Subject: Depalletiser we can move between docks

Hello,

We sell and rent handling equipment to distribution centres, from a catalogue. Many of our customers still unload pallets by hand, and the work moves from dock to dock. We want a relocatable carton depalletiser: a six-axis collaborative arm with a vacuum gripper, on a cabinet that holds everything it needs. The arm should be our own design, so that we can repair it. We expect to sell 120 a year.

The arm must carry 20 kg at its tool flange, gripper included, at a reach of 1700 mm from the shoulder axis. Cartons weigh up to 14 kg, and the smallest top face is 350 by 250 mm. They are picked between 0.35 and 1.6 m above the floor, out to 1.25 m from the arm's upright axis. Pallets may stand on any side. The station finds the cartons itself and must be able to turn one through a quarter turn. We need a carton every 10 seconds.

People walk past, so the arm must feel contact and stop, to ISO 10218-1. An emergency stop or a power cut must not let the arm sink, and an emergency stop must not drop the carton.

The station runs from a 48 V battery, to suit our chargers, for at least two hours of hard work. Halls are dry but dusty: IP54 for the arm.

A fork truck moves it. The forks are 125 by 50 mm, with centres 540 mm apart. We can't drill customers' floors. Parked with the arm upright, it must stand within 1.0 by 1.8 m, and weigh no more than 650 kg. The tool flange must be ISO 9409-1-50-4-M6, because some customers have grippers of their own.

Build cost should stay under €45,000.

Regards,
Product management

**Design reasoning**

**Loads that rule the arm**

At full reach the payload alone asks 20 × 9.81 × 1.7 = 334 N m of the shoulder. With the arm's own weight, and the 20 kg counted on top of the gripper to be safe, I estimate 800 N m. I number the axes J1 (base) to J6 (tool).

**Standing free, reaching out**

1. *An arm on a pedestal.* A gantry reaching 1.25 m to each side would be 2.5 m wide, against 1.0 by 1.8 m allowed. The shoulder axis stands 1280 mm up, between the lowest and highest picks. With the hand pointing down, the wrist is 260 mm above the cups. At the lowest pick it lies 0.67 m under the shoulder, so the reach is √(1.579² − 0.67²) = 1.43 m. At 1.6 m it is about the same.

2. *Fork pockets and levelling feet.* Castors would let the arm's reactions move the cabinet. Two 160 × 80 × 4 tubes give pockets 152 by 72 clear, 540 apart. Four rubber-soled feet stand 780 by 1310 apart. Sideways, some 480 kg of station at 0.39 m gives 187 kg m, against 20 × 1.31 = 26 for the payload and about 15 for the arm. The 72 kg battery lies lowest.

**Six joints from one plan**

3. *Hollow strain wave gears with frameless motors.* Each joint is a cartridge that slides into a T-shaped housing. Lasting torque is the least of what motor, board and gear allow, with 60 % gear efficiency:

| Joint | Gear, ratio | Gives, N m | Needs, N m |
|---|---|---|---|
| J1 | 45, 120:1 | 310 | acceleration only |
| J2 | 45, 160:1 | 819 | about 800, less the spring |
| J3 | 32, 120:1 | 281 | 168 payload + about 80 arm |
| J4, J5 | 25, 100:1 | 84 | about 65, hand level |
| J6 | 20, 100:1 | 45 | 14, carton 100 mm off centre |

At J3 a size 25 gear bears only 140 N m, and a size 45, with its 195 flange, won't enter the 164 barrel. J1's gear bearing takes 1127 N m of tilt, against about 800.

4. *A spring helps the shoulder.* 800 of 819 N m is too thin, and a larger gear would fatten the 230 barrel. So an eccentric cam, fixed to the shoulder, lifts a roller plunger against a coil spring inside the upper-arm tube. The spring has 14 mm wire, a mean diameter of 74 and ten coils: about 97 N/mm. With the arm level it is squeezed 58 + 16.5 mm, so 7.2 kN acts on the cam's 18 mm throw: 130 N m. J2 then needs about 670.

5. *Contact is felt at every joint.* A steel flange with thin blades and strain gauges sits between each gear and the next link. Two processors per joint check each other, each with its own encoder and gauge bridge. Spring brakes close without power; J2's holds 8 × 160 = 1280 N m.

**Getting air to the hand**

6. *The blower stays in the cabinet.* It weighs 4.2 kg, which on the hand would come off the carton. Its 42 mm hose can't go through the joints, whose cable tubes have bores of 12 to 26 mm, so it runs outside. A loop on the tray follows J1, and a free bend at the shoulder follows J2. A pulley on a sprung slide takes up and pays out the rest: 295 mm of travel, twice that in hose.

7. *The hose sets joint limits.* J1 keeps ±180° and J6 has −30° to +150°. J3, J4 and J5 are limited too. The controller enforces this, in hand guiding as well.

8. *Twelve cups at a pitch of 74.* With lips spread to 70 they cover 292 by 218 mm, inside the smallest carton. At 0.3 bar each holds 47.5 N, together 570 N against 137 N of carton. If half miss, flow valves shut them and 285 N remain. The gripper weighs about 4.5 kg, leaving 15.5 kg.

**Eyes that don't get hit**

9. *The camera frame turns with the shoulder.* A fixed mast would stand in the arm's sweep. The mast, hose post and rear camera stand on a turntable on a bought slewing ring round the foot. A short post on the shoulder's lid takes them along. A stereo camera on the gripper looks past the cups at the stack, and a vision computer finds the cartons.

**Power and stopping**

10. *Battery, inverter, controller.* The battery holds 48 × 160 = 7680 Wh. Blower at 1200 W, arm at 1440 W and electronics at 336 W, with about 10 % lost in each conversion, draw some 3.5 kW: 2.2 hours. An emergency stop drops two contactors and cuts the gate drivers and brake coils on every board. Blower and valve stay on, with a non-return valve between them.

**Made 120 at a time**

11. *The cost aim rules out dies and moulds.* The parts suit short runs:
- Foot, forearm and six housings: sand-cast A356, machined at the seats only. This asks for even walls, 4.5 to 7 mm, and cored rooms.
- Caps, lid and neck covers: powder-printed PA12, without tools.
- Shafts, carriers, drum, guide and tool flange: turned, then drilled and, where needed, milled. Sensors: turned and milled 42CrMo4.
- Frame: welded S235. Boxes: laser-cut, bent DC01. Masts: stock slotted profile.
- Three types of drive board serve all six joints.
- Bought: gears, motors, brakes, bearings, encoders, blower, valve, controller, battery, cameras.

12. *Links join by sockets.* Each slides over a spigot, is clocked by a dowel and held by radial countersunk screws, under a thin band at most joints. A link comes off without opening its gear.

13. *Harness.* Loose cores run from board to board through nylon-lined cable tubes, with half a turn of slack at every joint but J2, which turns only ±125°. Beside the spring they lie in an open channel, so they go in with their plugs on.

**Order of assembly**

1. Weld and coat the frame; hang and fill the boxes; stick on the height signs.
2. Set on riser, deck and slewing ring; bolt down the foot; lower the turntable over it.
3. Build each cartridge and screw it into its housing.
4. Mount J1 and J2; drop in the plunger; tension the spring with the nuts on its tie rods.
5. Add tube, elbow, forearm, wrist and flange, plugging in the harness as you go; then close the caps.
6. Fit gripper, hose rail and camera frame; lay the hose; set the joint limits and the cap on the arm's power.

For service, each cap opens on its board, and a screwed hatch in the pedestal opens the cable way. J1's board lies under the shoulder's lid, so there the camera frame's short post must come off first.

**Check against the brief**

- 20 kg at 1700 mm: met by estimate, J2 at 670 of 819 N m and J3 at 248 of 281. J3's figure has the gripper inside the 20 kg and their centre at the flange; counted on top, as for J2, it would need about 290 and fail. Their gears are rated only 523 and 178 N m at 2000 rpm, so heat and life are to be tested.
- Carton weight and smallest face: met, 15.5 kg and 292 by 218 mm. The grip of 570 N counts on 0.3 bar; whether leaky cardboard allows that is to be tested, and if not, the blower must be larger, and the inverter and battery with it.
- Pick heights and 1.25 m: met, 1.43 m. At the lowest layer J5's limit of +15° keeps picks beyond about 0.65 m from the axis, so pallets must stand a little off.
- Any side: missed in front, where the cabinet itself reaches 1.2 m from the axis and leaves only some 0.2 m of a pallet within reach. That is the price of the long, low battery box. Met on both flanks and behind. Question to the buyer before release: will three sides do, with the battery box turned away from the pallets? If not, battery and controls must be rearranged, and tipping worked out anew.
- Quarter turn: met, J6 has 180°. J1's hose loop has only about 60 mm to spare at one end, by estimate; to be tested.
- Finding the cartons: to be tested.
- Carton every 10 s: to be tested. J2's motor makes 47 V at 80°/s on a 48 V bus, so it has little left at top speed. The arm's peak of 2.9 kW and the blower's 1.2 kW together exceed the 3 kW inverter, so moves must be paced. An overload would stop the blower too and could drop the carton, so the controller caps the arm at its lasting 1.44 kW at all times, which may cost cycle time. With the blower that draws 1.44 / 0.9 + 1.2 = 2.8 of 3 kW, a thin margin to be tested.
- Contact stop, ISO 10218-1: to be tested.
- Arm held without power: met, by the brakes. The tightest, J2's, holds 1280 N m against about 800, even without the spring. Carton held in an emergency stop: to be tested.
- 48 V: met. Two hours: met by estimate only with a new battery, 2.2 h from full to empty. Once a tenth of its capacity is gone, nothing is left over, so the mean draw of real work must be measured, and a larger battery chosen if it isn't well below 3.5 kW.
- IP54 arm: to be tested. The vented boxes are only IP20, so filters need care in dust.
- Floor space: met, 0.90 by 1.58 m, with the shoulder's cap as the widest point on the left. Upright, the arm is 3.1 m high and must fold before a doorway. Two signs between the fork pockets, front and back, warn the driver: 3.2 m, rounded up for feet wound out, plus the forks' lift. The folded height is missed: before release it must be worked out, clear of the masts and with the free hose over the elbow, and printed in the signs' blank field. With a flat battery the arm can't fold, so it must be charged before a doorway.
- Mass: met by estimate, 559 of 650 kg.
- Undrilled floor: met at rest, 187 against 41 kg m. Against twisting the soles bear some 2400 N m, and J1's brake gives 8 × 120 = 960. Rocking when J2's brake stops the moving arm must still be worked out; if a foot lifts, the feet must stand wider.
- Forks: met, 125 by 50 in pockets of 152 by 72. ISO flange: met, four M6 on a circle of 50, with the 63 pilot and 31.5 recess. The flange's two sockets share only 0.3 A at 24 V, which limits powered grippers.
- €45,000: not costed, so still open; made and bought parts must be priced before release. Sand castings, printed covers, stock profiles and shared boards serve it.

The model still lacks the folded height, and its battery and controls aren't rearranged.

design.py (build123d, millimetres) builds the pieces and their assembly, and ends with product, the parts list, where each made piece names the folder of its shop programs. Its other words: bodies: what moves as one, the first standing still; joins: how the copies of a body hold; joints: a tree, each at 0 in the pose drawn; stops: copies that meet at the end of a range; couples: gears, screws, belts and cables; followers: pushed along until they touch; springs: their two ends; cables: drawn only; order: each copy with the way it comes from, and how far; show: about six seconds of the product at work; yearly: how many are made in a year; spec: the ratings, loads, sizes and flows of such a product; drives: what moves each axis; tools: tool points with their payload. Part 1 of 5:

FILE: design.py
"""Relocatable carton depalletiser: a six-axis collaborative arm (20 kg, 1700 mm) with a vacuum gripper on a cabinet."""
import math
from collections import defaultdict
from dataclasses import dataclass, replace
from functools import cache, partial, partialmethod
from itertools import groupby

from build123d import *


ADD, CUT = Mode.ADD, Mode.SUBTRACT

# ================================================================ sizes

# Metric screws by thread diameter: pitch, clearance hole, key, and the heads of ISO 4762 and ISO 7380
PITCH = {3: 0.5, 4: 0.7, 5: 0.8, 6: 1, 8: 1.25, 10: 1.5, 12: 1.75, 16: 2}
CLEAR = {3: 3.4, 4: 4.5, 5: 5.5, 6: 6.6, 8: 9, 10: 11, 12: 13.5}
KEY = {3: 2.5, 4: 3, 5: 4, 6: 5, 8: 6, 12: 10}
CAP_HEAD = {3: 5.5, 4: 7, 5: 8.5, 6: 10, 8: 13, 12: 18}
BUTTON_HEAD = {3: 5.7, 4: 7.6, 5: 9.5, 6: 10.5, 8: 14}
CLINCH_HOLE, CLINCH_BODY = {4: 5.4, 5: 6.4}, {4: 7.9, 5: 8.7}  # self-clinching nuts
SUNK_HEAD = 2.24  # ISO 10642, times the thread
SUNK_BELOW = 0.5  # countersunk heads lie this far under the surface
SLIP = {40: 0.04, 80: 0.08, 120: 0.1, 250: 0.13}  # play of a spigot, up to each diameter
BOND = 0.05  # play of a bonded seat

# Skeleton
PEDESTAL_TOP = 900  # height above the floor
RISER_PLATE_T, ROBOT_PLATE_T = 10, 25
FOOT_Z = PEDESTAL_TOP + RISER_PLATE_T + ROBOT_PLATE_T
SHOULDER_HEIGHT, UPPER_ARM, FOREARM, HAND = 345, 845, 734, 121
SHOULDER_Z = FOOT_Z + SHOULDER_HEIGHT
ELBOW_Z = SHOULDER_Z + UPPER_ARM
WRIST_Z = ELBOW_Z + FOREARM
UPPER_ARM_X, FOREARM_X, CRANK = -257, -10, 185
GAP = 1  # between two links
BAND_T = 0.8
COLLAR_PIN_D, COLLAR_PIN_BELOW = 5, 0.3


@dataclass(frozen=True)
class Collar:
    """A socket on a spigot.  A radial dowel clocks the two, and countersunk screws draw the socket's wall down on the spigot,
    so many that their friction alone bears the joint's peak torque and tilt.  Dowel and screws"""
    d: float
    bore: float
    width: float
    screw: int
    length: int
    count: int
    rows: tuple  # from the socket's mouth
    band: float = BAND_T  # depth of the seat for the band that hides the screws

    @property
    def seat(self):
        return self.d - 2 * self.band

    def radial(self, pitches, r, z):
        return Rot(0, 0, pitches * 360 / self.count) * Pos(r, 0, z) * Rot(0, 90, 0)

    @property
    def spots(self):
        """Tops of the screw heads, from the socket's mouth."""
        return [self.radial(k + 0.5, self.seat / 2 - SUNK_BELOW, z) for z in self.rows for k in range(self.count)]

    @property
    def pin(self):
        """The dowel's hole, on the outside of the socket."""
        return self.radial(1, self.seat / 2, self.rows[0])

    @property
    def pin_length(self):
        return 10 if self.seat - self.bore < 12 else 12


@dataclass(frozen=True)
class Circlet:
    """A circle of screws."""
    pcd: float
    count: int
    screw: int
    start: float = 0

    @property
    def points(self):
        return [polar(self.pcd / 2, self.start + k * 360 / self.count) for k in range(self.count)]


@dataclass(frozen=True)
class Reducer:
    """Hollow strain wave unit with its crossed roller bearing"""
    size: int
    ratio: int
    flange: float
    flange_t: float
    body: float
    depth: float  # of the body behind the flange
    nose: float  # from the flange's seat to the output face
    length: float  # from the output face to the input end
    bore: float
    shaft: float
    output: float
    input: float
    fixing: Circlet
    out: Circlet
    drive: Circlet
    torques: tuple  # N m: nominal at 2000 rpm, largest average, repeated peak
    grams: tuple  # housing, output, wave generator

    @property
    def input_z(self):
        """Where the input's tapped end meets its shaft."""
        return 9 - self.length

    @property
    def pilot(self):
        return self.shaft + 5


@dataclass(frozen=True)
class Motor:
    """Frameless motor with the bearings, brake and cable tube that go with it"""
    d: float
    stack: float
    winding: float  # height of each end winding
    gap_d: float
    bore: float
    slots: int
    torques: tuple  # N m: lasting, and for seconds
    constant: float  # N m an ampere, and volts a radian a second
    core: float  # diameter of each phase's wire
    lead_hole: float
    grams: tuple  # stack, windings, rotor, brake
    journal: float
    bearing: float
    bearing_kn: float
    shaft_bore: float
    tube: object
    brake_d: float
    brake_torque: float
    brake_screw: int

    @property
    def brake(self):
        return Circlet(self.brake_d - 2 * self.brake_screw - 1, 3, self.brake_screw, 30)

    @property
    def ring(self):
        return self.journal + 9

    @property
    def lead_r(self):
        return self.d / 2 - STATOR_RIM - self.lead_hole / 2 - 0.5

    @property
    def plate_d(self):
        return max(self.brake_d + 4, ENCODER_PLATE_D)


@dataclass(frozen=True)
class Tube:
    """The cable tube turns with the output.  Its ends are turned down for a 67-series bearing and a KM lock nut."""
    d: float
    bore: float
    seat: float
    bearing: tuple  # number, outside, kN
    nut: tuple  # number, pitch, outside, height, grams


@dataclass(frozen=True, eq=False)
class Board:
    """A round drive board.  All plugs stand on its top, open toward the cap: x, y and turn of each."""
    name: str
    d: float
    bore: float
    posts: Circlet
    amps: tuple  # in each phase: lasting, and for seconds
    plugs: dict
    heat_spots: tuple  # where posts under the board take the bridge's heat away
    lead_r: float  # where the motor's wires come up
    flats: tuple = ()  # the angles at which it leaves room for wires
    on_carrier: bool = False  # it lies round the brake, and not behind the encoders

    @property
    def holes(self):
        return Circlet(self.posts.pcd, self.posts.count, self.posts.screw, -self.posts.start - BOARD_TURN)

    @property
    def heat_holes(self):
        """The heat spots in the cartridge's coordinates."""
        return [tuple(Vector(x, -y).rotate(Axis.Z, -BOARD_TURN))[:2] for x, y in self.heat_spots]

    @property
    def lift(self):
        return RING_POST if self.on_carrier else BOARD_POST


def slip(bore):
    """The diameter of a spigot that slides into this bore."""
    return bore - next(play for most, play in SLIP.items() if bore <= most)


def polar(r, degrees):
    return r * math.cos(math.radians(degrees)), r * math.sin(math.radians(degrees))


# The inside of a joint
GEAR_EFFICIENCY = 0.6
PILOT_DEPTH = 3
SENSOR_SUNK = 6  # the sensor's back lies this far inside the housing's mouth
SENSOR_RELIEF = 1
SENSOR_FLOOR = 6  # under the cable tube's nut
GAUGE = (7, 5, 0.4)  # its carrier, with the coating
SEAL_WIDTH, SEAL_HEIGHT = 4, 3
STATOR_RIM, AIR_GAP = 2, 0.6
BEARING_WIDTH, WAVE_SPRING, END_WALL = 7, 1, 10
BRAKE_LENGTH, BRAKE_PILOT, SHAFT_FLAT = 18, 1.5, 0.6
CARTRIDGE_PIN, CARTRIDGE_PIN_PROUD = (3, 10), 3.5
ZERO_NOTCH = (3, 4)  # a gauge on the link's dowel drops into it at the joint's zero

# Encoders: the motor's ring turns inside the encoder plate, the output's behind the plate's bearing.  Depths count from the brake's back
ENCODER_PLATE_T, ENCODER_PLATE_D, TUBE_BEARING_T = 12.5, 77, 4
MOTOR_RING, RING_SCREW_AT, OUTPUT_RING_T = (2, 8), 4, 4
HEAD_T, HEAD_GAP, HEAD_SCREWS, HEAD_POCKET, HEAD_FLOOR = 4, 0.5, 11, (24, 3), 4.5
HEAD_ANGLES = {"motor encoder": 105, "output encoder": 345}
LEAD_SLOT, LEAD_ANGLE = 9, 200  # the way of the motor's and the brake's wires
POST_THREAD, HEAD_THREAD, LINER_T, LINER_PROUD, LINER_PLAY = 7, 5, 0.5, 2, 0.1

BOARD_T, BOARD_TURN, BOARD_HOLE_D, BOARD_POST, RING_POST = 2, 30, 3.2, 10, 8
BOARD_FLAT, GAP_PAD_D, GAP_PAD, GAP_PAD_FITTED = 41, 8, 2, 1.5
HEAT_POST_FLATS, HEAT_STUD, HEAT_STUD_LENGTH, HEAT_STUD_RELIEF = 8, 4, 6, (3, 2)  # the posts are screwed into the metal under the board
LEAD_TURN, NECK_TURN = -LEAD_ANGLE - BOARD_TURN, -BOARD_TURN  # on the board
CLIP_H, CLIP_EYE, CLIP_REACH, LOOP_Z = 7, (11, 8.5), 11.5, 40  # the harness is clipped to a standoff after half a turn of slack
PHASE_PLACES = {"U": (-22, 23.5, 0), "V": (0, 28.5, 0), "W": (22, 23.5, 0)}  # x, y, turn of each half bridge
RING_PHASE_PLACES = {p: (*polar(64.5, angle), angle - 90) for p, angle in zip("UVW", (88, 60, 32))}
PHASE_TERMINAL, TERMINAL_HOLE, MOTOR_PLUG_AMPS = (5.9, 14.5), 4.3, 18  # above that current the motor's wires end in M4 terminals


def terminals(places):
    return {p: (*tuple(Vector(x, y) + Vector(PHASE_TERMINAL).rotate(Axis.Z, turn))[:2], turn) for p, (x, y, turn) in places.items()}


WRIST_BOARD = Board("Wrist drive board", 96, 20, Circlet(68, 3, 3, 60), (11, 29),
                    {"U": (-4.2, 33.3, 0), "V": (0, 33.3, 0), "W": (4.2, 33.3, 0), "brake": (-23, 26.5, 0),
                     "tube": (41, 2.5, 90), "neck": (33, -11, 60), "tube bus": (23, -26, 0), "neck bus": (12, -39, 0),
                     "sensor": (0, -15, 0), "motor encoder": (-34, -22, -90), "output encoder": (12, -20, 0), "panel": (-13, -39, 0), "tool": (-22, -31, 0)},
                    ((-11.5, 32), (11.5, 32)), 44.5, (LEAD_TURN, NECK_TURN))
ARM_BOARD = Board("Arm drive board", 114, 28, Circlet(86, 3, 3, 60), (21, 51),
                  {**terminals(PHASE_PLACES), "brake": (-47, 9, 90),
                   "tube": (49, 5, -90), "neck": (46.5, -14.5, 70), "wrist": (39, -33, 225), "tube bus": (25, -43, 0), "neck bus": (12, -49, 0),
                   "sensor": (0, -19, 0), "motor encoder": (-38, -33, -45), "output encoder": (21, -34, 0), "panel": (-13, -49, 0)},
                  ((-30, 7), (-5.2, 42), (30, 7)), 62)
SHOULDER_BOARD = Board("Shoulder drive board", 174, 100, Circlet(146, 4, 3, 45), (41, 51),
                       {**terminals(RING_PHASE_PLACES), "brake": (-62, 33, 60), "tube": (53, -33, 58), "neck": (65, -41, 58), "tube bus": (38, -53, 0),
                        "neck bus": (38, -66, 0), "sensor": (-12, -56, 0), "motor encoder": (-54, -34, -90), "output encoder": (8, -57, 0)},
                       tuple(polar(r, angle) for r, angle in ((59, 106), (66, 74), (66, 46), (59, 14))), 66, (), True)
BOARDS, RING_LEAD_HOLE = (WRIST_BOARD, ARM_BOARD, SHOULDER_BOARD), 16


@dataclass(frozen=True)
class Drive:
    """A joint's cartridge.  Heights count from the reducer's output face, +z outward."""
    name: str
    gear: Reducer
    motor: Motor
    board: Board
    rim: Collar  # the narrowest collar that fits the torque sensor
    web: float  # top of the sensor's hub and blades
    blade: float  # thickness
    blade_fillet: float
    carrier_t: float
    ring_t: float  # of the housing's seat ring
    reach: float = 0  # from the output face to the sensor, where cam and drum lie between

    @property
    def torques(self):
        """Lasting and peak torque at the joint: the least of what the motor gives, the board drives and the gear bears."""
        shaft = [min(given, amps * self.motor.constant) for given, amps in zip(self.motor.torques, self.board.amps)]
        return [round(min(given * self.gear.ratio * GEAR_EFFICIENCY, borne)) for given, borne in zip(shaft, self.gear.torques[1:])]

    @property
    def seat_z(self):
        return -self.gear.nose - self.carrier_t

    @property
    def carrier_d(self):
        return round(self.gear.body * 1.055)

    @property
    def stack_z(self):
        return -self.gear.length - 4

    @property
    def hub_z(self):
        return self.stack_z - self.motor.stack - 1

    @property
    def wall_z(self):
        return self.hub_z - self.motor.winding - 1

    @property
    def back_z(self):
        return self.wall_z - END_WALL

    @property
    def plate_z(self):
        return self.back_z - BRAKE_LENGTH

    @property
    def ring_z(self):
        """The encoder plate's back."""
        return self.plate_z - ENCODER_PLATE_T

    @property
    def board_z(self):
        return (self.back_z - BRAKE_PILOT if self.board.on_carrier else self.ring_z) - self.board.lift

    @property
    def cap_post_z(self):
        return self.ring_z if self.board.on_carrier else self.board_z - BOARD_T

    @property
    def plate_board(self):
        """The board that the encoder plate is drilled for."""
        return ARM_BOARD if self.board.on_carrier else self.board

    @property
    def plate_posts(self):
        return self.plate_board.posts

    @property
    def tube_ends(self):
        return self.ring_z - OUTPUT_RING_T, self.reach + SENSOR_FLOOR + self.motor.tube.nut[3] + 1.5

    @property
    def liner_ends(self):
        """It reaches on through the board."""
        return min(self.tube_ends[0], self.board_z - BOARD_T) - LINER_PROUD, self.tube_ends[1] + LINER_PROUD

    @property
    def pin(self):
        """The dowel that clocks the cartridge in its housing."""
        fixing = self.gear.fixing
        return polar(fixing.pcd / 2, fixing.start + 180 / fixing.count)

    @property
    def blades(self):
        return self.rim.count // 2

    @property
    def sensor_screws(self):
        return DRUM_SCREWS if self.reach else self.gear.out

    @property
    def sensor_pilot(self):
        return DRUM_BORE if self.reach else self.gear.pilot

    @property
    def sensor_hub(self):
        return self.sensor_screws.pcd + 2 * self.sensor_screws.screw + 3

    @property
    def rim_bore(self):
        return self.rim.bore - 2 * self.rim.screw - 8

    @property
    def window_radii(self):
        return self.sensor_hub / 2 + 0.5, self.rim_bore / 2 - 0.5


# Gravity compensator in the upper arm: 7.2 kN on the roller give 130 N m with the arm level
CAM_D, CAM_THROW, CAM_T = 176, 18, 16
DRUM_D, DRUM_BORE, DRUM_FLOOR = 142, 114, 12
DRUM_SCREWS = Circlet(128, 12, 6, 15)
ROLLER_D, ROLLER_BORE, ROLLER_W = 47, 17, 21  # track roller NUTR 1747
ROLLER_Z = CAM_D / 2 - CAM_THROW + ROLLER_D / 2
FORK_W, FORK_T, FORK_BELOW, FORK_ABOVE, FORK_SLOT = 34, 30, 12, 46, 26
PLUNGER_D, PLUNGER_LENGTH, PLUNGER_STUD = 25, 128, 16
GUIDE_D, GUIDE_BORE, GUIDE_LENGTH, GUIDE_FLANGE = 42, 28, 82, 10
BUSH_LENGTH, PLUNGER_STROKE = 25, 28
KEY_Z, KEY_DOG, KEYWAY_DEPTH, KEYWAY_FILLET = -32, 4, 2.5, 0.5  # a dog point in the plunger's keyway and two dowels in its end keep the roller square to the cam
SPRING_D, SPRING_WIRE, SPRING_COILS, SPRING_FREE, SPRING_FITTED = 88, 14, 10, 290, 232
SPRING_SEAT_T, SPRING_PLATE_T, SPRING_PLATE_D, SPRING_NOSE = 8, 14, 114, 20
TIE_RODS = Circlet(101, 4, 6, 45)
TIE_ROD_LENGTH, TIE_ROD_DEPTH = 360, 14
CAM_PIN, CAM_PIN_AT, DRUM_PIN_AT = (6, 16), polar(50, 15), polar(DRUM_SCREWS.pcd / 2, 0)  # they clock cam, drum and sensor to the shoulder
FORK_PIN, FORK_PINS = (4, 12), Circlet(17, 2, 4, 90)
FORK_PIN_HOLES = (FORK_PIN[0], FORK_PIN[0] + 0.1)  # in the plunger: one locates, the other only clocks

# The harness lies in an open slot of the spigot, and passes the spring in a channel that is let into the guide and the spring plate
HARNESS_SLOT, HARNESS_SLOT_END, HARNESS_SLOT_DEPTH = 10, 55, 18
CHANNEL, CHANNEL_FLOOR, CHANNEL_ABOVE, GUIDE_NOTCH_END = (16, 10, 1.5), 46.5, 6, 36

TUBE_30, TUBE_20 = Tube(32, 26, 30, (6706, 37, 1.1), (6, 1.5, 45, 7, 43)), Tube(22, 17, 20, (6704, 27, 1), (4, 1, 32, 6, 19))
TUBE_17, TUBE_15 = Tube(19, 14, 17, (6703, 23, 1), (3, 1, 28, 5, 13)), Tube(16, 12, 15, (6702, 21, 0.9), (2, 1, 25, 5, 10))

# Each winding reaches its joint's top speed on 48 V.  Phase wires: 6 mm2 for J2, 2.5 for J1 and J3, 1.5 for J4 and J5, 1 for J6
MOTOR_150 = Motor(150, 25, 7.5, 116, 98, 36, (9, 10.7), 0.21, 4.6, 11, (877, 710, 603, 640), 40, 52, 3.4, 35, TUBE_30, 92, 8, 4)
MOTOR_115 = Motor(115, 25, 6.5, 87, 72, 24, (4.3, 10), 0.21, 3.2, 8, (549, 370, 367, 640), 40, 52, 3.4, 35, TUBE_30, 92, 8, 4)
ELBOW_MOTOR = replace(MOTOR_115, journal=30, bearing=42, bearing_kn=2.9, shaft_bore=25, tube=TUBE_20)
MOTOR_85 = Motor(85, 13, 5.5, 63, 51, 18, (1.4, 3.9), 0.135, 2.4, 6, (165, 130, 115, 290), 25, 37, 2.6, 21, TUBE_17, 62, 1.5, 3)
MOTOR_70 = Motor(70, 10, 5, 51, 40, 18, (0.75, 2.1), 0.12, 1.8, 4.5, (90, 80, 70, 230), 20, 32, 2.3, 17, TUBE_15, 54, 0.8, 3)

GEAR_45 = Reducer(45, 160, 195, 16, 160, 44, 32, 84, 52, 62, 134, 70,
                  Circlet(180, 18, 6, 10), Circlet(100, 12, 8), Circlet(61, 6, 4), (523, 819, 1147), (5900, 1800, 800))
BASE_GEAR = replace(GEAR_45, ratio=120, torques=(523, 806, 1070))  # its bearing takes 1127 N m of tilt; the stretched arm asks 780
GEAR_32 = Reducer(32, 120, 147, 11, 115, 32.5, 25, 64.5, 36, 44, 97, 54,
                  Circlet(132, 12, 5), Circlet(72, 12, 6), Circlet(45, 6, 4), (178, 281, 459), (2400, 750, 320))
GEAR_25 = Reducer(25, 100, 115, 9, 90, 27.5, 21, 54.5, 29, 35, 76, 42,
                  Circlet(102, 12, 4), Circlet(57, 12, 4), Circlet(35.5, 6, 3), (87, 140, 204), (1250, 390, 150))
GEAR_20 = Reducer(20, 100, 95, 8, 74, 25.5, 19, 50.5, 21, 26, 62, 34,
                  Circlet(84, 12, 3), Circlet(46, 8, 4), Circlet(27.5, 6, 3), (52, 64, 107), (800, 250, 90))

# The sensors' blades are thin round the joint and tall along it: rated torque strains the gauges by 0.045 %, and tilt leaves them at rest
BASE_DRIVE = Drive("45 base", BASE_GEAR, MOTOR_115, ARM_BOARD, Collar(210, 194, 26, 6, 16, 24, (15,)), 21, 3, 4, 6, 14)
DRIVE_45 = Drive("45", GEAR_45, MOTOR_150, SHOULDER_BOARD, Collar(230, 214, 16, 5, 16, 24, (9.5,)), 21, 4.2, 4, 6, 14, reach=107)
DRIVE_32 = Drive("32", GEAR_32, ELBOW_MOTOR, ARM_BOARD, Collar(164, 148, 14, 4, 12, 24, (8.5,)), 17, 3.2, 3, 5, 11)
DRIVE_25 = Drive("25", GEAR_25, MOTOR_85, WRIST_BOARD, Collar(132, 120, 16, 4, 12, 16, (10,)), 14, 2.3, 2.5, 4, 9)
DRIVE_20 = Drive("20", GEAR_20, MOTOR_70, WRIST_BOARD, Collar(112, 100, 12, 3, 10, 16, (7.5,)), 12, 1.7, 2, 4, 9)

# Upper-arm tube
TUBE_D, TUBE_WALL = 126, 5
TUBE_ROOT = Collar(TUBE_D, TUBE_D - 2 * TUBE_WALL, 40, 5, 16, 16, (11, 29), band=0)
TUBE_HEAD = replace(TUBE_ROOT, length=12, rows=(20,))
TUBE_RING = replace(TUBE_ROOT, d=TUBE_D + 2 * BAND_T, width=18, band=BAND_T)  # the dark ring at the tube's foot
FOREARM_ROOT = replace(DRIVE_25.rim, d=138, length=16)
FOREARM_TIP = Collar(88, 76, 14, 4, 12, 12, (8.5,))


@dataclass(frozen=True)
class Housing:
    """A T-shaped joint casting: the barrel's mouth on z = 0, its cap toward -z, its neck along +x."""
    drive: Drive
    barrel: tuple  # diameters at the mouth, the middle and the cap
    length: float
    wall: float
    neck_z: float
    neck: tuple  # (x, radius)
    collar: Collar
    spigot_bore: float = 0  # the neck ends in a spigot with this bore, or else in a socket
    cap: tuple = ()  # depth, diameter of the end face, its shift along x, its tilt
    cap_post: int = 50  # length of the standoffs that carry the cap and the harness clip

    @property
    def drive_z(self):
        return -SENSOR_SUNK - self.drive.reach

    @property
    def seat_z(self):
        return self.drive_z + self.drive.seat_z

    @property
    def mouth_bore(self):
        return self.drive.rim.bore + SEAL_HEIGHT

    @property
    def seal_bore(self):
        return self.drive.rim.bore + 2 * SEAL_HEIGHT

    @property
    def rear_bore(self):
        return self.barrel[2] - 2 * self.wall - 1

    @property
    def throat(self):
        return self.spigot_bore or self.collar.bore - 2 * SOCKET_LEDGE

    @property
    def spigot_length(self):
        """The socket's mouth seats on the shoulder; the tip stays clear, unless it carries the compensator."""
        return self.collar.width - 0.3 * (not self.drive.reach) if self.spigot_bore else 0

    @property
    def neck_end(self):
        """The neck's end face, +z outward."""
        return Plane((self.neck[-1][0], 0, self.neck_z), x_dir=(0, 0, -1), z_dir=(1, 0, 0))

    @property
    def cap_seat_z(self):
        return self.drive_z + self.drive.cap_post_z - self.cap_post


MOUTH_LIP, REAR_LIP, SOCKET_LEDGE, NECK_BLEND = 7, 9, 4, 6
SHOULDER = Housing(BASE_DRIVE, (210, 210, 210), 150, 5, -140,
                   ((0, 84), (35, 98), (70, 108), (105, 113), (135, 115), (151, 115)), DRIVE_45.rim)
ARM_ROOT = Housing(DRIVE_45, (230, 231, 222), 212, 5, -105,
                   ((0, 90), (50, 99), (90, 99), (125, 92), (160, 81), (192, 69), (207, 65)), TUBE_ROOT, 84, (87, 116, -6, 10), 8)
ARM_HEAD = Housing(DRIVE_32, (164, 164, 164), 204, 5, -117,
                   ((0, 68), (40, 77), (75, 80), (105, 76), (128, 70), (144, 67), (158, 65)), TUBE_HEAD, 98, (64, 84, -8, 12), 60)
ELBOW = Housing(DRIVE_25, (138, 146, 134), 188, 4.5, -102,
                ((0, 56), (30, 67), (60, 76), (88, 81), (115, 82), (129, 82)), DRIVE_32.rim, 0, (32, 80, -16, 14), 50)
FOREARM_HEAD = Housing(DRIVE_25, (132, 136, 130), 168, 4.5, -100,
                       ((0, 52), (30, 59), (55, 59), (80, 54), (105, 47), (120, 44.5), (125, 44)), FOREARM_TIP, 60, (46, 78, -10, 14), 50)
WRIST = Housing(DRIVE_20, (112, 117, 112), 146, 4.5, -76,
                ((0, 44), (20, 52), (40, 60), (58, 65), (72, 66), (84, 66)), DRIVE_25.rim, 0, (50, 70, -8, 14), 50)

CAP_WALL, CAP_SEAM, CAP_LIP = 3.5, 0.5, 8
CORD_LEAD, CORD_LEAD_ANGLE = 2.2, 20  # lead-in for the cap's O-ring to ISO 3601-2
CAP_CORD, CROWN_CORD, GRIPPER_CORD = 2.5, 1.5, 3  # O-rings
GROOVE_DEPTH, GROOVE_WIDTH = 0.8, 4 / 3  # times the cord
SEALING_WASHER = {3: (7, 3.2, 0.5), 4: (9, 4.3, 0.8)}  # outside, bore, thickness
CAP_CURVE = ((0, 0), (0.3, 0.12), (0.6, 0.37), (0.82, 0.65), (0.95, 0.87), (1, 1))  # share of the depth, share of the taper

# Raised shields on both sides of the arm root's neck: rows of (x along the neck, height in the middle, half width, height at the edges)
SHIELD_ROWS = ((50, 112, 44, 111), (56, 112, 66, 109), (68, 112, 82, 101), (88, 110, 90, 82), (112, 105, 88, 57),
               (150, 93, 77, 48), (176, 82, 68, 43), (203, 70, 59, 37))
SHIELD_ROOM = ((54, 109, 42, 108), (59, 109, 62, 106), (70, 109, 77, 99), (88, 107, 85, 82), (112, 102, 83, 59), (150, 90, 72, 50), (176, 79, 63, 45))
SHIELD_BED, SHIELD_EDGE, NECK_SCREW_X, NECK_SCREW_SEAT = 0.2, 2, 184, 76
NECK_WINDOW, NECK_WINDOW_X, NECK_BOSS_D, NECK_BOSS_TOP, SHIELD_RIM = (44, 50, 12), 142, 10, 74, (1, 3)  # each closes a service window
NECK_GASKET, NECK_GASKET_T, NECK_GASKET_FITTED = (2, 8), 3, 2  # from and to, outside the window's edge

# Slanted crown of the shoulder, and the forearm: rows of (x, z, diameter, tilt)
CROWN = ((0, -150, 210, 0), (0, -172, 210, 2), (0, -200, 209, 7), (-10, -236, 191, 15), (-27, -265, 158, 19))
CROWN_BORE, CROWN_RIM, LIGHT_RING_D, LIGHT_RING_T, LID_T = 128, 9, 155, 6, 7
LID_SCREWS, LID_SEAT, CROWN_SEAL = Circlet(141, 4, 4, 45), 2.2, 148
LID_BOSS_D, LID_BOSS_RISE, LID_BOSS_SCREWS = 110, 35, Circlet(90, 4, 4, 45)  # its top is level, and carries the crown post
LID_BOSS_ROOM, LID_BOSS_WALL = 76, 4
FOREARM_LENGTH = FOREARM + ELBOW.neck_z - GAP - FOREARM_HEAD.neck[-1][0]
FOREARM_ROWS = ((0, FOREARM_ROOT.width, 138, 0), (0, 40, 137, 2), (7, 84, 132, 10), (27, 135, 120, 24), (78, 215, 101, 37), (142, 292, 90, 35),
                (177, 365, 85, 15), (185, 430, 85, 2), (CRANK, FOREARM_LENGTH - FOREARM_TIP.width, 88, 0))
FOREARM_WALL = 4.5

FOOT_HEIGHT = SHOULDER_HEIGHT + SHOULDER.neck_z - GAP
FOOT_FLANGE, FOOT_FLANGE_T, FOOT_WALL = 270, 16, 7
FOOT_BOLTS = Circlet(240, 8, 12, 22.5)
FOOT_DOWELS, FOOT_DOWEL_SLOT, DOWEL_SLOT_PLAY = Circlet(240, 2, 8, 90), 11, 0.05  # one in a hole and one in a slot
FOOT_SOCKET_Z, FOOT_SOCKET_R, FOOT_SOCKET_FACE, FOOT_SOCKET_WALL, FOOT_SOCKET_THREAD = 43, 101.5, 36, 11, 20  # under the deck

# Tool flange to ISO 9409-1-50-4-M6
FLANGE_HEIGHT = HAND + WRIST.neck_z - GAP
FLANGE_PILOT, FLANGE_PILOT_H, FLANGE_RECESS, FLANGE_RECESS_H, FLANGE_ROOM = 63, 6, 31.5, 6, 28
FLANGE_SCREWS, FLANGE_THREAD = Circlet(50, 4, 6, 45), 11
FLANGE_DOWEL, FLANGE_DOWEL_DEPTH, FLANGE_BEVEL_Z = Circlet(50, 1, 6), 6, 31
TOOL_SOCKET_Z, TOOL_SOCKET_FLAT, TOOL_SOCKET_THREAD = 22, 54, 10
TOOL_SOCKET_ANGLES = (90, 270)


# ---------------------------------------------------------------- plates, boxes and profiles

LEFT, RIGHT, FRONT, BACK, DOWN, UP = (-1, 0, 0), (1, 0, 0), (0, -1, 0), (0, 1, 0), (0, 0, -1), (0, 0, 1)
FLIP = Rot(180, 0, 0)


def facing(point, z, x=None):
    """A place whose z axis looks along z; on a wall its y axis is up."""
    return Plane(point, x_dir=x or ((-z[1], z[0], 0) if z[0] or z[1] else RIGHT), z_dir=z).location


def about(size, middle=0):
    return middle - size / 2, middle + size / 2


def corners(dx, dy, x=0, y=0):
    (x0, x1), (y0, y1) = about(dx, x), about(dy, y)
    return [(x0, y0), (x1, y0), (x1, y1), (x0, y1)]


def spots(place, points, z=0):
    return [place * Pos(x, y, z) for x, y in points]


def cuts(places, size, sunk=0):
    """Holes in a sheet.  size: a diameter, a thread (tapped), or a window's two sides; sunk: the screw that it is countersunk for."""
    return [(place.position, size, sunk) for place in places]


@dataclass
class Sheet:
    """A plate, or with legs a pan: its underside lies on z = 0 of its place, and its flanges stand up at +x, +y, -x and -y."""
    place: Location
    t: float
    shape: object  # two sides, or a list of corners
    cuts: list
    legs: tuple = ()
    corner: float = 2
    gable: float = 0  # above this height the flanges run to a point

    def wall_rows(self, leg, wall):
        """Height and ends of a flange's flat part, from the bend up."""
        return [(2 * self.t, wall), *([(self.gable, wall), (leg, about(2 * self.t))] if self.gable else [(leg, wall)])]

    def flanges(self):
        """For each flange: its angle about z, its outer face's distance, its height, and its two ends in the bend and above it."""
        for k, leg in enumerate(self.legs):
            out, half = self.shape[k % 2] / 2, self.shape[1 - k % 2] / 2
            near = [(way, bool(self.legs[(k + way) % 4])) for way in (-1, 1)]
            if leg:
                yield (90 * k, out, leg, [way * (half - 2 * self.t * bent) for way, bent in near],
                       [way * (half - (self.t + CORNER_GAP) * bent) for way, bent in near])

    def floor(self):
        """Bounds of what stays flat; the bend radius is one thickness."""
        x1, y1, x0, y0 = (self.shape[k % 2] / 2 - 2 * self.t * bool(leg) for k, leg in enumerate(self.legs))
        return (-x0, x1), (-y0, y1)

    def holes(self):
        """Each hole with its place in the piece, +z out of the metal, and the angle of its flange or None."""
        for point, size, sunk in self.cuts:
            p = (self.place.inverse() * Pos(point)).position
            place, on = (Pos(p.X, p.Y, 0) * FLIP if p.Z < self.t / 2 else Pos(p.X, p.Y, self.t)), None
            for angle, out, *_ in self.flanges():
                q = p.rotate(Axis.Z, -angle)
                if q.X > out - self.t - 0.5:
                    place, on = Rot(0, 0, angle) * Pos(out, q.Y, q.Z) * Rot(0, 90, 0), angle
            yield place, size, sunk, on


@dataclass
class Profile:
    """A length of slotted aluminium profile along z."""
    size: int
    length: float
    tapped: tuple = ()  # the ends that are tapped M8: 0 is the lower
    cross: tuple = ()  # (z, diameter) of holes along y
    mitre: float = 0
    plain: bool = False  # the groove on its -y side is closed
    sunk: tuple = ()  # heights at which a screw's head goes through that plain face


SKIN, CORNER_GAP, DOOR_LEG, DOOR_PLAY, DOOR_SCREW_IN = 2, 0.3, 26, 0.5, 15
SLOT_MOUTH, SLOT_LIP, PROFILE_CORE, END_THREAD = 8.2, 2.5, 6.8, 20
SLOT_ROOM = {30: (16.5, 9), 40: (20.5, 12.5)}  # width and depth of the groove
GUSSET, GUSSET_T, GUSSET_W, GUSSET_HOLE = 38, 4, 28, 22
GROMMET_HOLE, GLAND_HOLE, GLAND_HEAD, EAR_T, PLUG_T, WASHER_T = 40, 40.5, 12, 2, 25, 1.6

# Frame: the fork tubes, feet, posts
FORK_TUBE, FORK_SPAN, FORK_CLEAR, FLOOR_T = (160, 80, 4), 540, 10, 8
FLOOR_UNDER = FORK_CLEAR + FORK_TUBE[1]
FLOOR_Z = FLOOR_UNDER + FLOOR_T
FEET, LEVELLER_D, LEVELLER_H = corners(780, 1310, 0, -495), 70, 76  # rubber soles bear 2400 N m about the upright; J1's brake gives 960
PEDESTAL_W, PEDESTAL_FRONT, PEDESTAL_BACK, TOP_T, PANEL_T, FRAME_POST = 370, -430, 200, 20, 6, (50, 50, 4)
PEDESTAL_L, PEDESTAL_Y = PEDESTAL_BACK - PEDESTAL_FRONT, (PEDESTAL_BACK + PEDESTAL_FRONT) / 2
POST_HEIGHT = PEDESTAL_TOP - TOP_T - FLOOR_Z
PANEL_Z = FLOOR_Z + POST_HEIGHT / 2
BASE_W, BASE_FRONT, BASE_TOP = 860, -1200, 320
BASE_L = PEDESTAL_FRONT - 10 - BASE_FRONT

# Boxes: the place of each door's outer face, +z outward, then width, height and depth
CONTROL, CONTROL_SIZE = facing((0, -890, 650), FRONT), (760, 440, 460)
POWER, POWER_SIZE = facing((-350, -65, 530), LEFT), (510, 660, 165)
VISION, VISION_SIZE = facing((305, -110, 530), RIGHT), (580, 660, 120)
BATTERY, BATTERY_SIZE = Pos(0, BASE_FRONT + BASE_L / 2, BASE_TOP), (BASE_W, BASE_L, BASE_TOP - FLOOR_Z)
BOX_INSET, DOOR_NUT_DEPTH = 2 * (SKIN + DOOR_PLAY), 2 * SKIN + DOOR_PLAY
CONTROL_ROOF = CONTROL.position.Z + (CONTROL_SIZE[1] - BOX_INSET) / 2
CONTROL_FLOOR = CONTROL.position.Z - (CONTROL_SIZE[1] - BOX_INSET) / 2 + SKIN

# Fittings on the doors
BUTTONS = spots(CONTROL, [(-286, 162), (-286, 130), (-286, 86), (-286, -148)])
GAUGES = spots(CONTROL, [(-286, 18), (-203, 18)])
MAIN_SWITCH, PENDANT_SOCKET, DOOR_GLAND = spots(CONTROL, [(-20, -78), (128, -73), (115, -137)])
PENDANT_HOLDER, HOLDER_SCREWS = CONTROL * Pos(-12, 94), corners(100, 100)
PENDANT, PENDANT_TILT, PENDANT_OUT, SCREEN = (320, 262, 40), 10, 40, (246, 154)
BATTERY_PLUGS, PLUG_SCREWS = (CONTROL * Pos(-32, -137), POWER * Pos(175, -120) * Rot(0, 0, 90)), [(-30, 0), (30, 0)]
HOOK, HOOK_T, HOOK_OUT, HOOK_SCREWS = CONTROL * Pos(240, -182), 5, 30, [(10, 16), (10, 74)]
HOOK_W, HOOK_H, HOOK_REACH, HOOK_ROOT = 46, 180, 94, 36  # its arm slants at 45 degrees
LOUVRES, LOUVRE, LOUVRE_RIM = spots(VISION, [(-135, 190), (150, 190)]), 150, 13


def louvre_window(size):
    return (size - 2 * LOUVRE_RIM,) * 2


def louvre_screws(size):
    return corners(size - 12, size - 12)


FAN_SCREWS = [place for louvre in LOUVRES for place in spots(louvre, louvre_screws(LOUVRE))]
GRILLE, GRILLE_SIZE = POWER * Pos(0, 125), (400, 350, 14)
VENTS = [facing((-240, POWER.position.Y + (POWER_SIZE[0] - BOX_INSET) / 2, z), BACK) for z in (750, 670, 517, 437, 292)]
VENT_HOLE, BUTTON_HOLE, GAUGE_HOLE = 62, 22.5, 41


@dataclass
class Unit:
    """A bought box that stands on z = 0 of its place and is screwed from behind."""
    place: Location
    size: tuple

    @property
    def points(self):
        width, height = self.size[0] - 30, self.size[1] - 30
        return corners(width, height) if width > 100 else [(0, -height / 2), (0, height / 2)]

    @property
    def screws(self):
        return [place * FLIP for place in spots(self.place, self.points, -SKIN)]

    @property
    def ears(self):
        """Holes in the mounting ears of a unit that hangs on a wall."""
        return [(x, y + math.copysign(25, y)) for x, y in self.points]


def on_back(door, size, x, y):
    return door * Pos(x, y, SKIN - size[2])


CONTROLLER = Unit(Pos(-118, -632, CONTROL_FLOOR), (490, 390, 287))
BLOWER, HOSE_TAIL, CHECK_VALVE_H = Unit(Pos(260, -740, CONTROL_FLOOR), (170, 190, 200)), 35, 55
BLOWER_OUTLET = facing((45, 60, 150), (0, 1, 2))
CHOPPER = Unit(on_back(CONTROL, CONTROL_SIZE, 280, -60), (160, 70, 45))
VALVE = Unit(Pos(-70, -490, CONTROL_ROOF - SKIN) * FLIP, (70, 100, 90))
INVERTER = Unit(on_back(POWER, POWER_SIZE, -60, -30), (280, 440, 120))
FUSE_BOX = Unit(on_back(POWER, POWER_SIZE, 165, -30), (60, 90, 40))
COMPUTER = Unit(on_back(VISION, VISION_SIZE, 130, 150), (230, 220, 70))
SAFETY = Unit(on_back(VISION, VISION_SIZE, -90, 40), (68, 110, 100))
SUPPLY = Unit(on_back(VISION, VISION_SIZE, 150, -150), (115, 215, 30))
CONTACTORS = [Unit(on_back(VISION, VISION_SIZE, x, -150), (45, 80, 90)) for x in (-90, 0)]
CELLS = Unit(on_back(BATTERY, BATTERY_SIZE, 60, 20), (620, 480, 170))
FUSE = Unit(on_back(BATTERY, BATTERY_SIZE, -385, 20), (40, 110, 40))

BOX_SCREWS = {"control": spots(on_back(CONTROL, CONTROL_SIZE, 0, 140), corners(240, 100)),
              "power": spots(on_back(POWER, POWER_SIZE, 0, 0), corners(380, 580)),
              "vision": spots(on_back(VISION, VISION_SIZE, 0, 0), corners(440, 600))}
BOX_GROMMETS = {"control": on_back(CONTROL, CONTROL_SIZE, 40, 130), "power": on_back(POWER, POWER_SIZE, 170, 250),
                "vision": on_back(VISION, VISION_SIZE, -170, 250)}
LID_GLAND, ROOF_GLAND = BATTERY * Pos(-370, -250), Pos(60, -480, CONTROL_ROOF)
SENSOR_GLAND = Pos(240, 60, VISION.position.Z + (VISION_SIZE[1] - BOX_INSET) / 2)
GLANDS = {"Battery gland": (8, 2, 6), "Arm gland": (14, 1, 0), "Sensor gland": (5, 4, 9)}  # cables: diameter, count, radius of their circle

# The control box draws cool air through its floor and lets it out high at the back: 720 W warm it by 11 K.
# The blower's hot exhaust is piped out through a silencer there, far from the intake and the battery.
FLOOR_FAN, FLOOR_LOUVRE = Pos(BLOWER.place.position.X, -537, CONTROL_FLOOR - SKIN) * FLIP, 200
AIR_SLOTS, AIR_SLOT = [facing((x, PEDESTAL_FRONT, 735 + 14 * k), BACK) for x in (-245, 245, 325) for k in range(9)], (9, 74)
FLOOR_FAN_SCREWS = spots(FLOOR_FAN, louvre_screws(FLOOR_LOUVRE))
SILENCER = facing((-330, PEDESTAL_FRONT, 790), BACK)

# Earth studs on all metal round the mains wiring; the frame's reaches through a hole in the power box.
EARTH = {"Left panel": POWER * Pos(190, 120, -POWER_SIZE[2]), "Power box": on_back(POWER, POWER_SIZE, 205, 65),
         "Power door": POWER * Pos(205, -220, -SKIN) * FLIP, "Control tray": on_back(CONTROL, CONTROL_SIZE, 270, 20),
         "Control door": CONTROL * Pos(320, 150, -SKIN) * FLIP}
STUD_LENGTH, STUD_FLANGE, TERMINAL_T, TERMINAL_LENGTH = 13, 3, 0.8, 21.5
TERMINAL = Pos(0, 0, STUD_FLANGE) * Rot(0, 0, 180)


def door_screws(door, size):
    """Two in each side; the vision door's front side faces the other boxes, so that pair is in its top."""
    sides = [door * Pos(way * size[0] / 2, y, -DOOR_SCREW_IN) * Rot(0, 90 * way, 0) for way in (-1, 1) for y in about(size[1] - 140)]
    top = [door * Pos(x, size[1] / 2, -DOOR_SCREW_IN) * Rot(-90, 0, 0) for x in (50 - size[0] / 2, 0)]
    return top + sides[2:] if door is VISION else sides


def door_sheet(door, size, holes, apron=DOOR_LEG):
    return Sheet(door * FLIP, SKIN, size[:2], cuts(door_screws(door, size), CLEAR[5]) + holes, (DOOR_LEG, apron, DOOR_LEG, DOOR_LEG))


def box_sheet(door, size, holes, walls=4):
    return Sheet(door * Pos(0, 0, -size[2]), SKIN, (size[0] - BOX_INSET, size[1] - BOX_INSET),
                 cuts(door_screws(door, size), CLINCH_HOLE[5]) + holes, (size[2] - 2 * SKIN - 0.5,) * walls + (0,) * (4 - walls))


def wall_holes(box, units, size):
    screws = BOX_SCREWS[box] + [place for unit in units for place in spots(unit.place, unit.ears)]
    return cuts(screws, size) + cuts([BOX_GROMMETS[box]], GROMMET_HOLE)


POWER_UNITS, VISION_UNITS = [INVERTER, FUSE_BOX], [COMPUTER, SAFETY, SUPPLY, *CONTACTORS]
BATTERY_SCREWS = spots(CELLS.place, CELLS.ears) + spots(FUSE.place, FUSE.ears)
FLOOR_PLATE = Sheet(Pos(0, (PEDESTAL_BACK + 10 + BASE_FRONT) / 2, FLOOR_UNDER), FLOOR_T, (BASE_W, PEDESTAL_BACK + 10 - BASE_FRONT),
                    cuts(BATTERY_SCREWS, 6), corner=8)
HATCH, HATCH_OPENING = facing((0, PEDESTAL_BACK, 600), BACK), (210, 460)
HATCH_SCREWS = spots(HATCH, [(x, y) for x in about(HATCH_OPENING[0] + 16) for y in (-210, 0, 210)])
HATCH_COVER = Sheet(HATCH, SKIN, (HATCH_OPENING[0] + 36, HATCH_OPENING[1] + 36), cuts(HATCH_SCREWS, CLEAR[5]), corner=8)
HEIGHT_SIGN = Sheet(Pos(), 1, (160, 80), [], corner=4)
HEIGHT_SIGNS = [facing((0, BASE_FRONT, 170), FRONT), facing((0, PEDESTAL_BACK, 170), BACK)]  # between the fork pockets, where the driver looks
TOP_PLATE = Sheet(Pos(0, PEDESTAL_Y, PEDESTAL_TOP - TOP_T), TOP_T, (PEDESTAL_W, PEDESTAL_L),
                  cuts(spots(Pos(0, 0, PEDESTAL_TOP), FOOT_BOLTS.points), FOOT_BOLTS.screw))
FRONT_PANEL = Sheet(facing((0, PEDESTAL_FRONT, PANEL_Z), BACK), PANEL_T, (PEDESTAL_W, POST_HEIGHT), wall_holes("control", [], 6), corner=0)
BACK_PANEL = Sheet(facing((0, PEDESTAL_BACK, PANEL_Z), FRONT), PANEL_T, (PEDESTAL_W, POST_HEIGHT),
                   cuts([HATCH], HATCH_OPENING) + cuts(HATCH_SCREWS, 5), corner=0)
LEFT_PANEL = Sheet(facing((-PEDESTAL_W / 2, PEDESTAL_Y, PANEL_Z), RIGHT), PANEL_T, (PEDESTAL_L - 2 * PANEL_T, POST_HEIGHT),
                   wall_holes("power", POWER_UNITS, 6), corner=0)
RIGHT_PANEL = Sheet(facing((PEDESTAL_W / 2, PEDESTAL_Y, PANEL_Z), LEFT), PANEL_T, (PEDESTAL_L - 2 * PANEL_T, POST_HEIGHT),
                    wall_holes("vision", VISION_UNITS, 6), corner=0)

CONTROL_W, CONTROL_H, CONTROL_D = CONTROL_SIZE[0] - BOX_INSET, CONTROL_SIZE[1] - BOX_INSET, CONTROL_SIZE[2] - 2 * SKIN - 0.5
CONTROL_HOOD = Sheet(Pos(0, PEDESTAL_FRONT - CONTROL_D / 2, CONTROL_ROOF) * FLIP, SKIN, (CONTROL_W, CONTROL_D),
                     cuts(door_screws(CONTROL, CONTROL_SIZE), CLINCH_HOLE[5]) + cuts(VALVE.screws, CLEAR[6]) + cuts([VALVE.place, ROOF_GLAND], GLAND_HOLE),
                     (CONTROL_H, 0, CONTROL_H, 0))
CONTROL_TRAY = Sheet(Pos(0, PEDESTAL_FRONT - CONTROL_D / 2, CONTROL_FLOOR - SKIN), SKIN, (CONTROL_W - 2 * SKIN, CONTROL_D),
                     cuts(CONTROLLER.screws + BLOWER.screws + CHOPPER.screws, CLEAR[6]) + wall_holes("control", [], CLEAR[6]) + cuts([SILENCER], GLAND_HOLE)
                     + cuts([FLOOR_FAN], louvre_window(FLOOR_LOUVRE)) + cuts(FLOOR_FAN_SCREWS, CLINCH_HOLE[4]) + cuts(AIR_SLOTS, AIR_SLOT),
                     (0, CONTROL_H - 2 * SKIN, 0, 0))
CONTROL_DOOR = door_sheet(CONTROL, CONTROL_SIZE, cuts([*BUTTONS, MAIN_SWITCH, PENDANT_SOCKET], BUTTON_HOLE) + cuts(GAUGES, GAUGE_HOLE)
                          + cuts([DOOR_GLAND], GLAND_HOLE) + cuts(spots(PENDANT_HOLDER, HOLDER_SCREWS), CLEAR[6])
                          + cuts(spots(BATTERY_PLUGS[0], PLUG_SCREWS) + spots(HOOK, HOOK_SCREWS), CLINCH_HOLE[5]))
HOOK_ARM = [(HOOK_W / 2 + x, y) for x, y in ((0, 0), (HOOK_REACH, HOOK_REACH), (HOOK_REACH - HOOK_ROOT / 2, HOOK_REACH + HOOK_ROOT / 2), (0, HOOK_ROOT))]
CABLE_HOOK = Sheet(HOOK * Pos(0, 0, HOOK_OUT), HOOK_T, [(-HOOK_W / 2, 0), *HOOK_ARM, (HOOK_W / 2, HOOK_H), (-HOOK_W / 2, HOOK_H)],
                   cuts(spots(HOOK, HOOK_SCREWS, HOOK_OUT), CLEAR[5]), corner=6)
POWER_BOX = box_sheet(POWER, POWER_SIZE, wall_holes("power", POWER_UNITS, CLEAR[6]) + cuts(VENTS, VENT_HOLE) + cuts([EARTH["Left panel"]], 24))
POWER_DOOR = door_sheet(POWER, POWER_SIZE, cuts([GRILLE], (360, 310)) + cuts(spots(BATTERY_PLUGS[1], PLUG_SCREWS), CLINCH_HOLE[5])
                        + cuts([BATTERY_PLUGS[1]], 24))
POWER_GRILLE = Sheet(GRILLE * Pos(0, 0, GRILLE_SIZE[2]) * FLIP, 1.5, GRILLE_SIZE[:2],
                     cuts(spots(GRILLE, [(x, 20 * k) for x in about(180) for k in range(-7, 8)], GRILLE_SIZE[2]), (160, 7)), (GRILLE_SIZE[2],) * 4)

VISION_BOX = box_sheet(VISION, VISION_SIZE, wall_holes("vision", VISION_UNITS, CLEAR[6]) + cuts([SENSOR_GLAND], GLAND_HOLE))
VISION_DOOR = door_sheet(VISION, VISION_SIZE, cuts(LOUVRES, louvre_window(LOUVRE)) + cuts(FAN_SCREWS, CLINCH_HOLE[4]))
BATTERY_BOX = box_sheet(BATTERY, BATTERY_SIZE, cuts(BATTERY_SCREWS, CLEAR[6]), walls=3)  # the battery slides out at the front
BATTERY_LID = door_sheet(BATTERY, BATTERY_SIZE, cuts([LID_GLAND], GLAND_HOLE), apron=BATTERY_SIZE[2] - 1)

# Riser and tray
DECK_Z, DECK_T, DECK_HOLE, ROBOT_PLATE_D = 996, 8, 290, 280
DECK_TOP = DECK_Z + DECK_T
TRAY_W, TRAY_FRONT, TRAY_BACK = 500, -690, -300
RISER_POSTS = [(x, y) for x in about(PEDESTAL_W - 40) for y in (PEDESTAL_FRONT + 20, PEDESTAL_Y, PEDESTAL_BACK - 20)]
RISER_POST = Profile(40, DECK_Z - PEDESTAL_TOP - RISER_PLATE_T, (0, 1))
TRAY_SIDE, TRAY_END = Profile(30, TRAY_BACK - TRAY_FRONT), Profile(30, TRAY_W - 60)
TRAY_SIDE_SCREWS = [(x, y) for x in about(TRAY_W - 30) for y in (TRAY_FRONT + 60, TRAY_BACK - 30)]
TRAY_END_SCREWS = [(x, TRAY_FRONT + 15) for x in about(320)]

# The camera frame turns with the shoulder, so that the arm never meets it: it stands on a turntable round the foot, and the crown post takes it along
SLEWING_BORE, SLEWING_TRACK, SLEWING_D, SLEWING_H = 300, 330, 360, 16
SLEWING_FIXED, SLEWING_TURNING, SLEWING_THREAD = Circlet(346, 6, 5), Circlet(314, 6, 5, 30), 12
TABLE_Z, TABLE_T, TABLE_HOLE, TABLE_HALF, TABLE_TONGUE = DECK_TOP + SLEWING_H, 8, 220, 170, 70
TABLE_TOP = TABLE_Z + TABLE_T
MAST_X, BRIDGE_Z, BRIDGE_T, BRIDGE_XS, BRIDGE_W, CAMERA_TOP = 145, 1519, 8, (-24, 175), 120, 2015
CAMERA_POST_X, HOSE_POST_AT, HOSE_POST_TOP = MAST_X - 5, (60, -140), 1395
CROWN_PLATE_AT, CROWN_PLATE_T = Pos(-CROWN[-1][0], 0, SHOULDER_Z + SHOULDER.neck_z - CROWN[-1][1] + LID_BOSS_RISE), 8
CROWN_POST_Z, CROWN_POST_PLAY = CROWN_PLATE_AT.position.Z + CROWN_PLATE_T, 2  # the bridge finds its own height in the post's slots
MAST = Profile(40, BRIDGE_Z - TABLE_TOP, (1,))
CROWN_POST = Profile(40, BRIDGE_Z - CROWN_POST_Z - CROWN_POST_PLAY, (0,))
HOSE_POST = Profile(40, HOSE_POST_TOP - TABLE_TOP)
CAMERA_POST = Profile(30, CAMERA_TOP - BRIDGE_Z - BRIDGE_T)
BRACKET_XS, BRACKET_Y, BRACKET_TOP, BRACKET_ARM_Z, STRUT_RUN, LINK_PITCH = about(100), 215, 1263, 1110, 115, 45
BRACKET_POST = Profile(30, BRACKET_TOP - TABLE_TOP, (0, 1), ((BRACKET_ARM_Z - TABLE_TOP, CLEAR[8]),))
BRACKET_BAR = Profile(30, 130, (), ((15, CLEAR[8]), (115, CLEAR[8])))
BRACKET_ARM = Profile(30, 150, (0,))
BRACKET_STRUT = Profile(30, STRUT_RUN * math.sqrt(2), mitre=45)


def gusset_at(x, y, z, size, side, way):
    """A gusset in the corner between an upright profile and a plate: on the given side, opening up or down."""
    return facing(Vector(x, y, z) + Vector(side) * size / 2, way, side)


def gusset_screws(gussets):
    return [at * Pos(GUSSET_HOLE, 0, GUSSET_T) for at in gussets]


RISER_GUSSETS = [gusset_at(x, y, DECK_Z, 40, side, DOWN) for x, y in RISER_POSTS for side in (FRONT, BACK) if side[1] * (y - PEDESTAL_Y) <= 0]
MAST_GUSSETS = [gusset_at(MAST_X, 0, TABLE_TOP, 40, side, UP) for side in (FRONT, BACK)]
HOSE_POST_GUSSETS = [gusset_at(*HOSE_POST_AT, TABLE_TOP, 40, side, UP) for side in (LEFT, RIGHT)]
CROWN_GUSSETS = [gusset_at(0, 0, BRIDGE_Z, 40, side, DOWN) for side in (FRONT, BACK)]
BRIDGE_GUSSETS = [gusset_at(MAST_X, 0, BRIDGE_Z, 40, LEFT, DOWN)]
POST_GUSSETS = [gusset_at(CAMERA_POST_X, 0, BRIDGE_Z + BRIDGE_T, 30, side, UP) for side in (LEFT, BACK)]  # the first shares a bolt with the one under the bridge
BRACKET_FEET = spots(Pos(0, BRACKET_Y, TABLE_TOP), [(x, 0) for x in BRACKET_XS])
RISER_PLATE = Sheet(Pos(0, PEDESTAL_Y, PEDESTAL_TOP), RISER_PLATE_T, (PEDESTAL_W, PEDESTAL_L),
                    cuts(spots(Pos(), RISER_POSTS), CLEAR[8], 8) + cuts(spots(Pos(), FOOT_BOLTS.points), CLEAR[12]))
DECK_EDGE = [(-TRAY_W / 2, TRAY_FRONT), (TRAY_W / 2, TRAY_FRONT), (TRAY_W / 2, -110), (PEDESTAL_W / 2, -45), (PEDESTAL_W / 2, PEDESTAL_BACK),
             (-PEDESTAL_W / 2, PEDESTAL_BACK), (-PEDESTAL_W / 2, TRAY_BACK), (-TRAY_W / 2, TRAY_BACK)]
TRAY_HOLE, TRAY_GROMMET = 110, Pos(VALVE.place.position.X, VALVE.place.position.Y, DECK_TOP)  # hose and camera cables lean on its rubber rim
DECK = Sheet(Pos(0, 0, DECK_Z), DECK_T, DECK_EDGE, cuts([Pos()], DECK_HOLE) + cuts([TRAY_GROMMET], TRAY_HOLE)
             + cuts(spots(Pos(), RISER_POSTS), CLEAR[8]) + cuts(spots(Pos(), TRAY_SIDE_SCREWS + TRAY_END_SCREWS), CLEAR[6])
             + cuts(gusset_screws(RISER_GUSSETS), 6) + cuts(spots(Pos(), SLEWING_FIXED.points), CLEAR[5]), corner=4)
TABLE_SIDE = [(TABLE_HALF - 45, -TABLE_HALF), (TABLE_HALF, 45 - TABLE_HALF), (TABLE_HALF, 80), (TABLE_TONGUE, TABLE_HALF + 10), (TABLE_TONGUE, BRACKET_Y + 20)]
TABLE_SCREWS = spots(Pos(0, 0, TABLE_TOP), SLEWING_TURNING.points)
TURNTABLE = Sheet(Pos(0, 0, TABLE_Z), TABLE_T, TABLE_SIDE + [(-x, y) for x, y in TABLE_SIDE[::-1]],
                  cuts([Pos()], TABLE_HOLE) + cuts(TABLE_SCREWS, CLEAR[5], 5) + cuts(BRACKET_FEET, CLEAR[8])
                  + cuts(gusset_screws(MAST_GUSSETS + HOSE_POST_GUSSETS), 6), corner=10)
MAST_SCREW = Pos(MAST_X, 0, BRIDGE_Z + BRIDGE_T)
BRIDGE = Sheet(Pos(sum(BRIDGE_XS) / 2, 0, BRIDGE_Z), BRIDGE_T, (BRIDGE_XS[1] - BRIDGE_XS[0], BRIDGE_W),
               cuts([MAST_SCREW], CLEAR[8], 8) + cuts(gusset_screws(BRIDGE_GUSSETS), CLEAR[6])
               + cuts(gusset_screws(CROWN_GUSSETS + POST_GUSSETS[1:]), 6), corner=6)
CROWN_POST_SCREW = Pos(-CROWN_PLATE_AT.position.X, 0) * FLIP  # in the crown plate, on the axis of J1

HOSE_D, HOSE_BORE, HOSE_PLATE_T = 42, 32, 8
# Joint limits of the controller's safety configuration while the hose is fitted, in degrees.  The loop on the tray follows J1 through its
# limits, and the retractor pays out for the other four in any combination
HOSE_LIMITS = {"J1": (-180, 180), "J3": (-125, 10), "J4": (-90, 45), "J5": (-100, 15), "J6": (-30, 150)}
HOSE_PLATE_SCREWS = [Pos(HOSE_POST_AT) * facing((0, -20, z), FRONT) for z in (1285, 1375)]
HOSE_HOLDERS = [place * Pos(44, 0, HOSE_PLATE_T) for place in HOSE_PLATE_SCREWS]
HOSE_COUPLING = HOSE_HOLDERS[0] * Pos(0, 45)
HOLDER_OUT = 34  # from a hose holder's foot to the hose
HOSE_PLATE = Sheet(Pos(HOSE_POST_AT) * facing((30, -20, 1330), FRONT), HOSE_PLATE_T, (100, 130),
                   cuts([*HOSE_PLATE_SCREWS, HOSE_COUPLING], CLEAR[6]) + cuts(HOSE_HOLDERS, 6), corner=4)
DOME = facing((CAMERA_POST_X, 19, 1905), BACK)
DOME_SCREWS, DOME_PLATE_SCREWS = corners(70, 70), [(0, -35), (0, 35)]
CAMERA_PLATE = Sheet(DOME * Pos(0, 0, -4), 4, (110, 145), cuts(spots(DOME, DOME_SCREWS + DOME_PLATE_SCREWS), CLEAR[6]), corner=4)
STRUT_LINK = Sheet(Pos(), 4, (LINK_PITCH + 20, 20), cuts(spots(Pos(), [(x, 0) for x in about(LINK_PITCH)]), CLEAR[6]), corner=6)
BAR, BAR_REACH, BAR_RISE, BAR_NOSE, BAR_SCREWS, NOSE_SCREW = 20, 210, 250, 70, (60, 180), 52  # the depth camera's black arm
CAMERA_UPRIGHT = Pos(TRAY_W / 2 + BAR / 2, TRAY_FRONT + 15, DECK_Z - 30 - BAR)
CAMERA_BEAM = CAMERA_UPRIGHT * facing((-BAR / 2, 0, BAR / 2), LEFT, UP)
CAMERA_NOSE = CAMERA_UPRIGHT * facing((BAR / 2, 0, BAR_RISE - BAR / 2), RIGHT, UP)
BEAM_SCREWS = [CAMERA_BEAM * facing((BAR / 2, 0, z), LEFT, UP) for z in BAR_SCREWS]
DEPTH_CAMERA = CAMERA_NOSE * facing((-BAR / 2, 0, NOSE_SCREW), LEFT, UP)
DISTANCE_SENSOR = facing((-100, TRAY_FRONT + 15, DECK_Z - 30), DOWN, LEFT)
REAR_CAMERA = facing((0, 285, BRACKET_ARM_Z - 15), DOWN, LEFT)

# Hose guide on the upper arm
RAIL_Y, RAIL_LOW, RAIL_HIGH, HOSE_Y = -150, 1257, 2135, -215
PULLEY_D, PULLEY_ROOT, PULLEY_W, PULLEY_Z, PULLEY_PIN = 142, 132, 40, 1464, 10
PULLEY_BEARING, PULLEY_GRIP, PULLEY_HUB, PULLEY_SHIM = (PULLEY_PIN, 19, 5), 0.08, 29, (13, 0.5)  # two ball bearings 6800, pressed in, each behind a shim
HOSE_SPAN = PULLEY_ROOT + HOSE_D + 4
SLIDE_LENGTH, SLIDE_PLAY, BUFFER_D, BUFFER_ZS = 70, 0.5, 20, (1305, 1690)
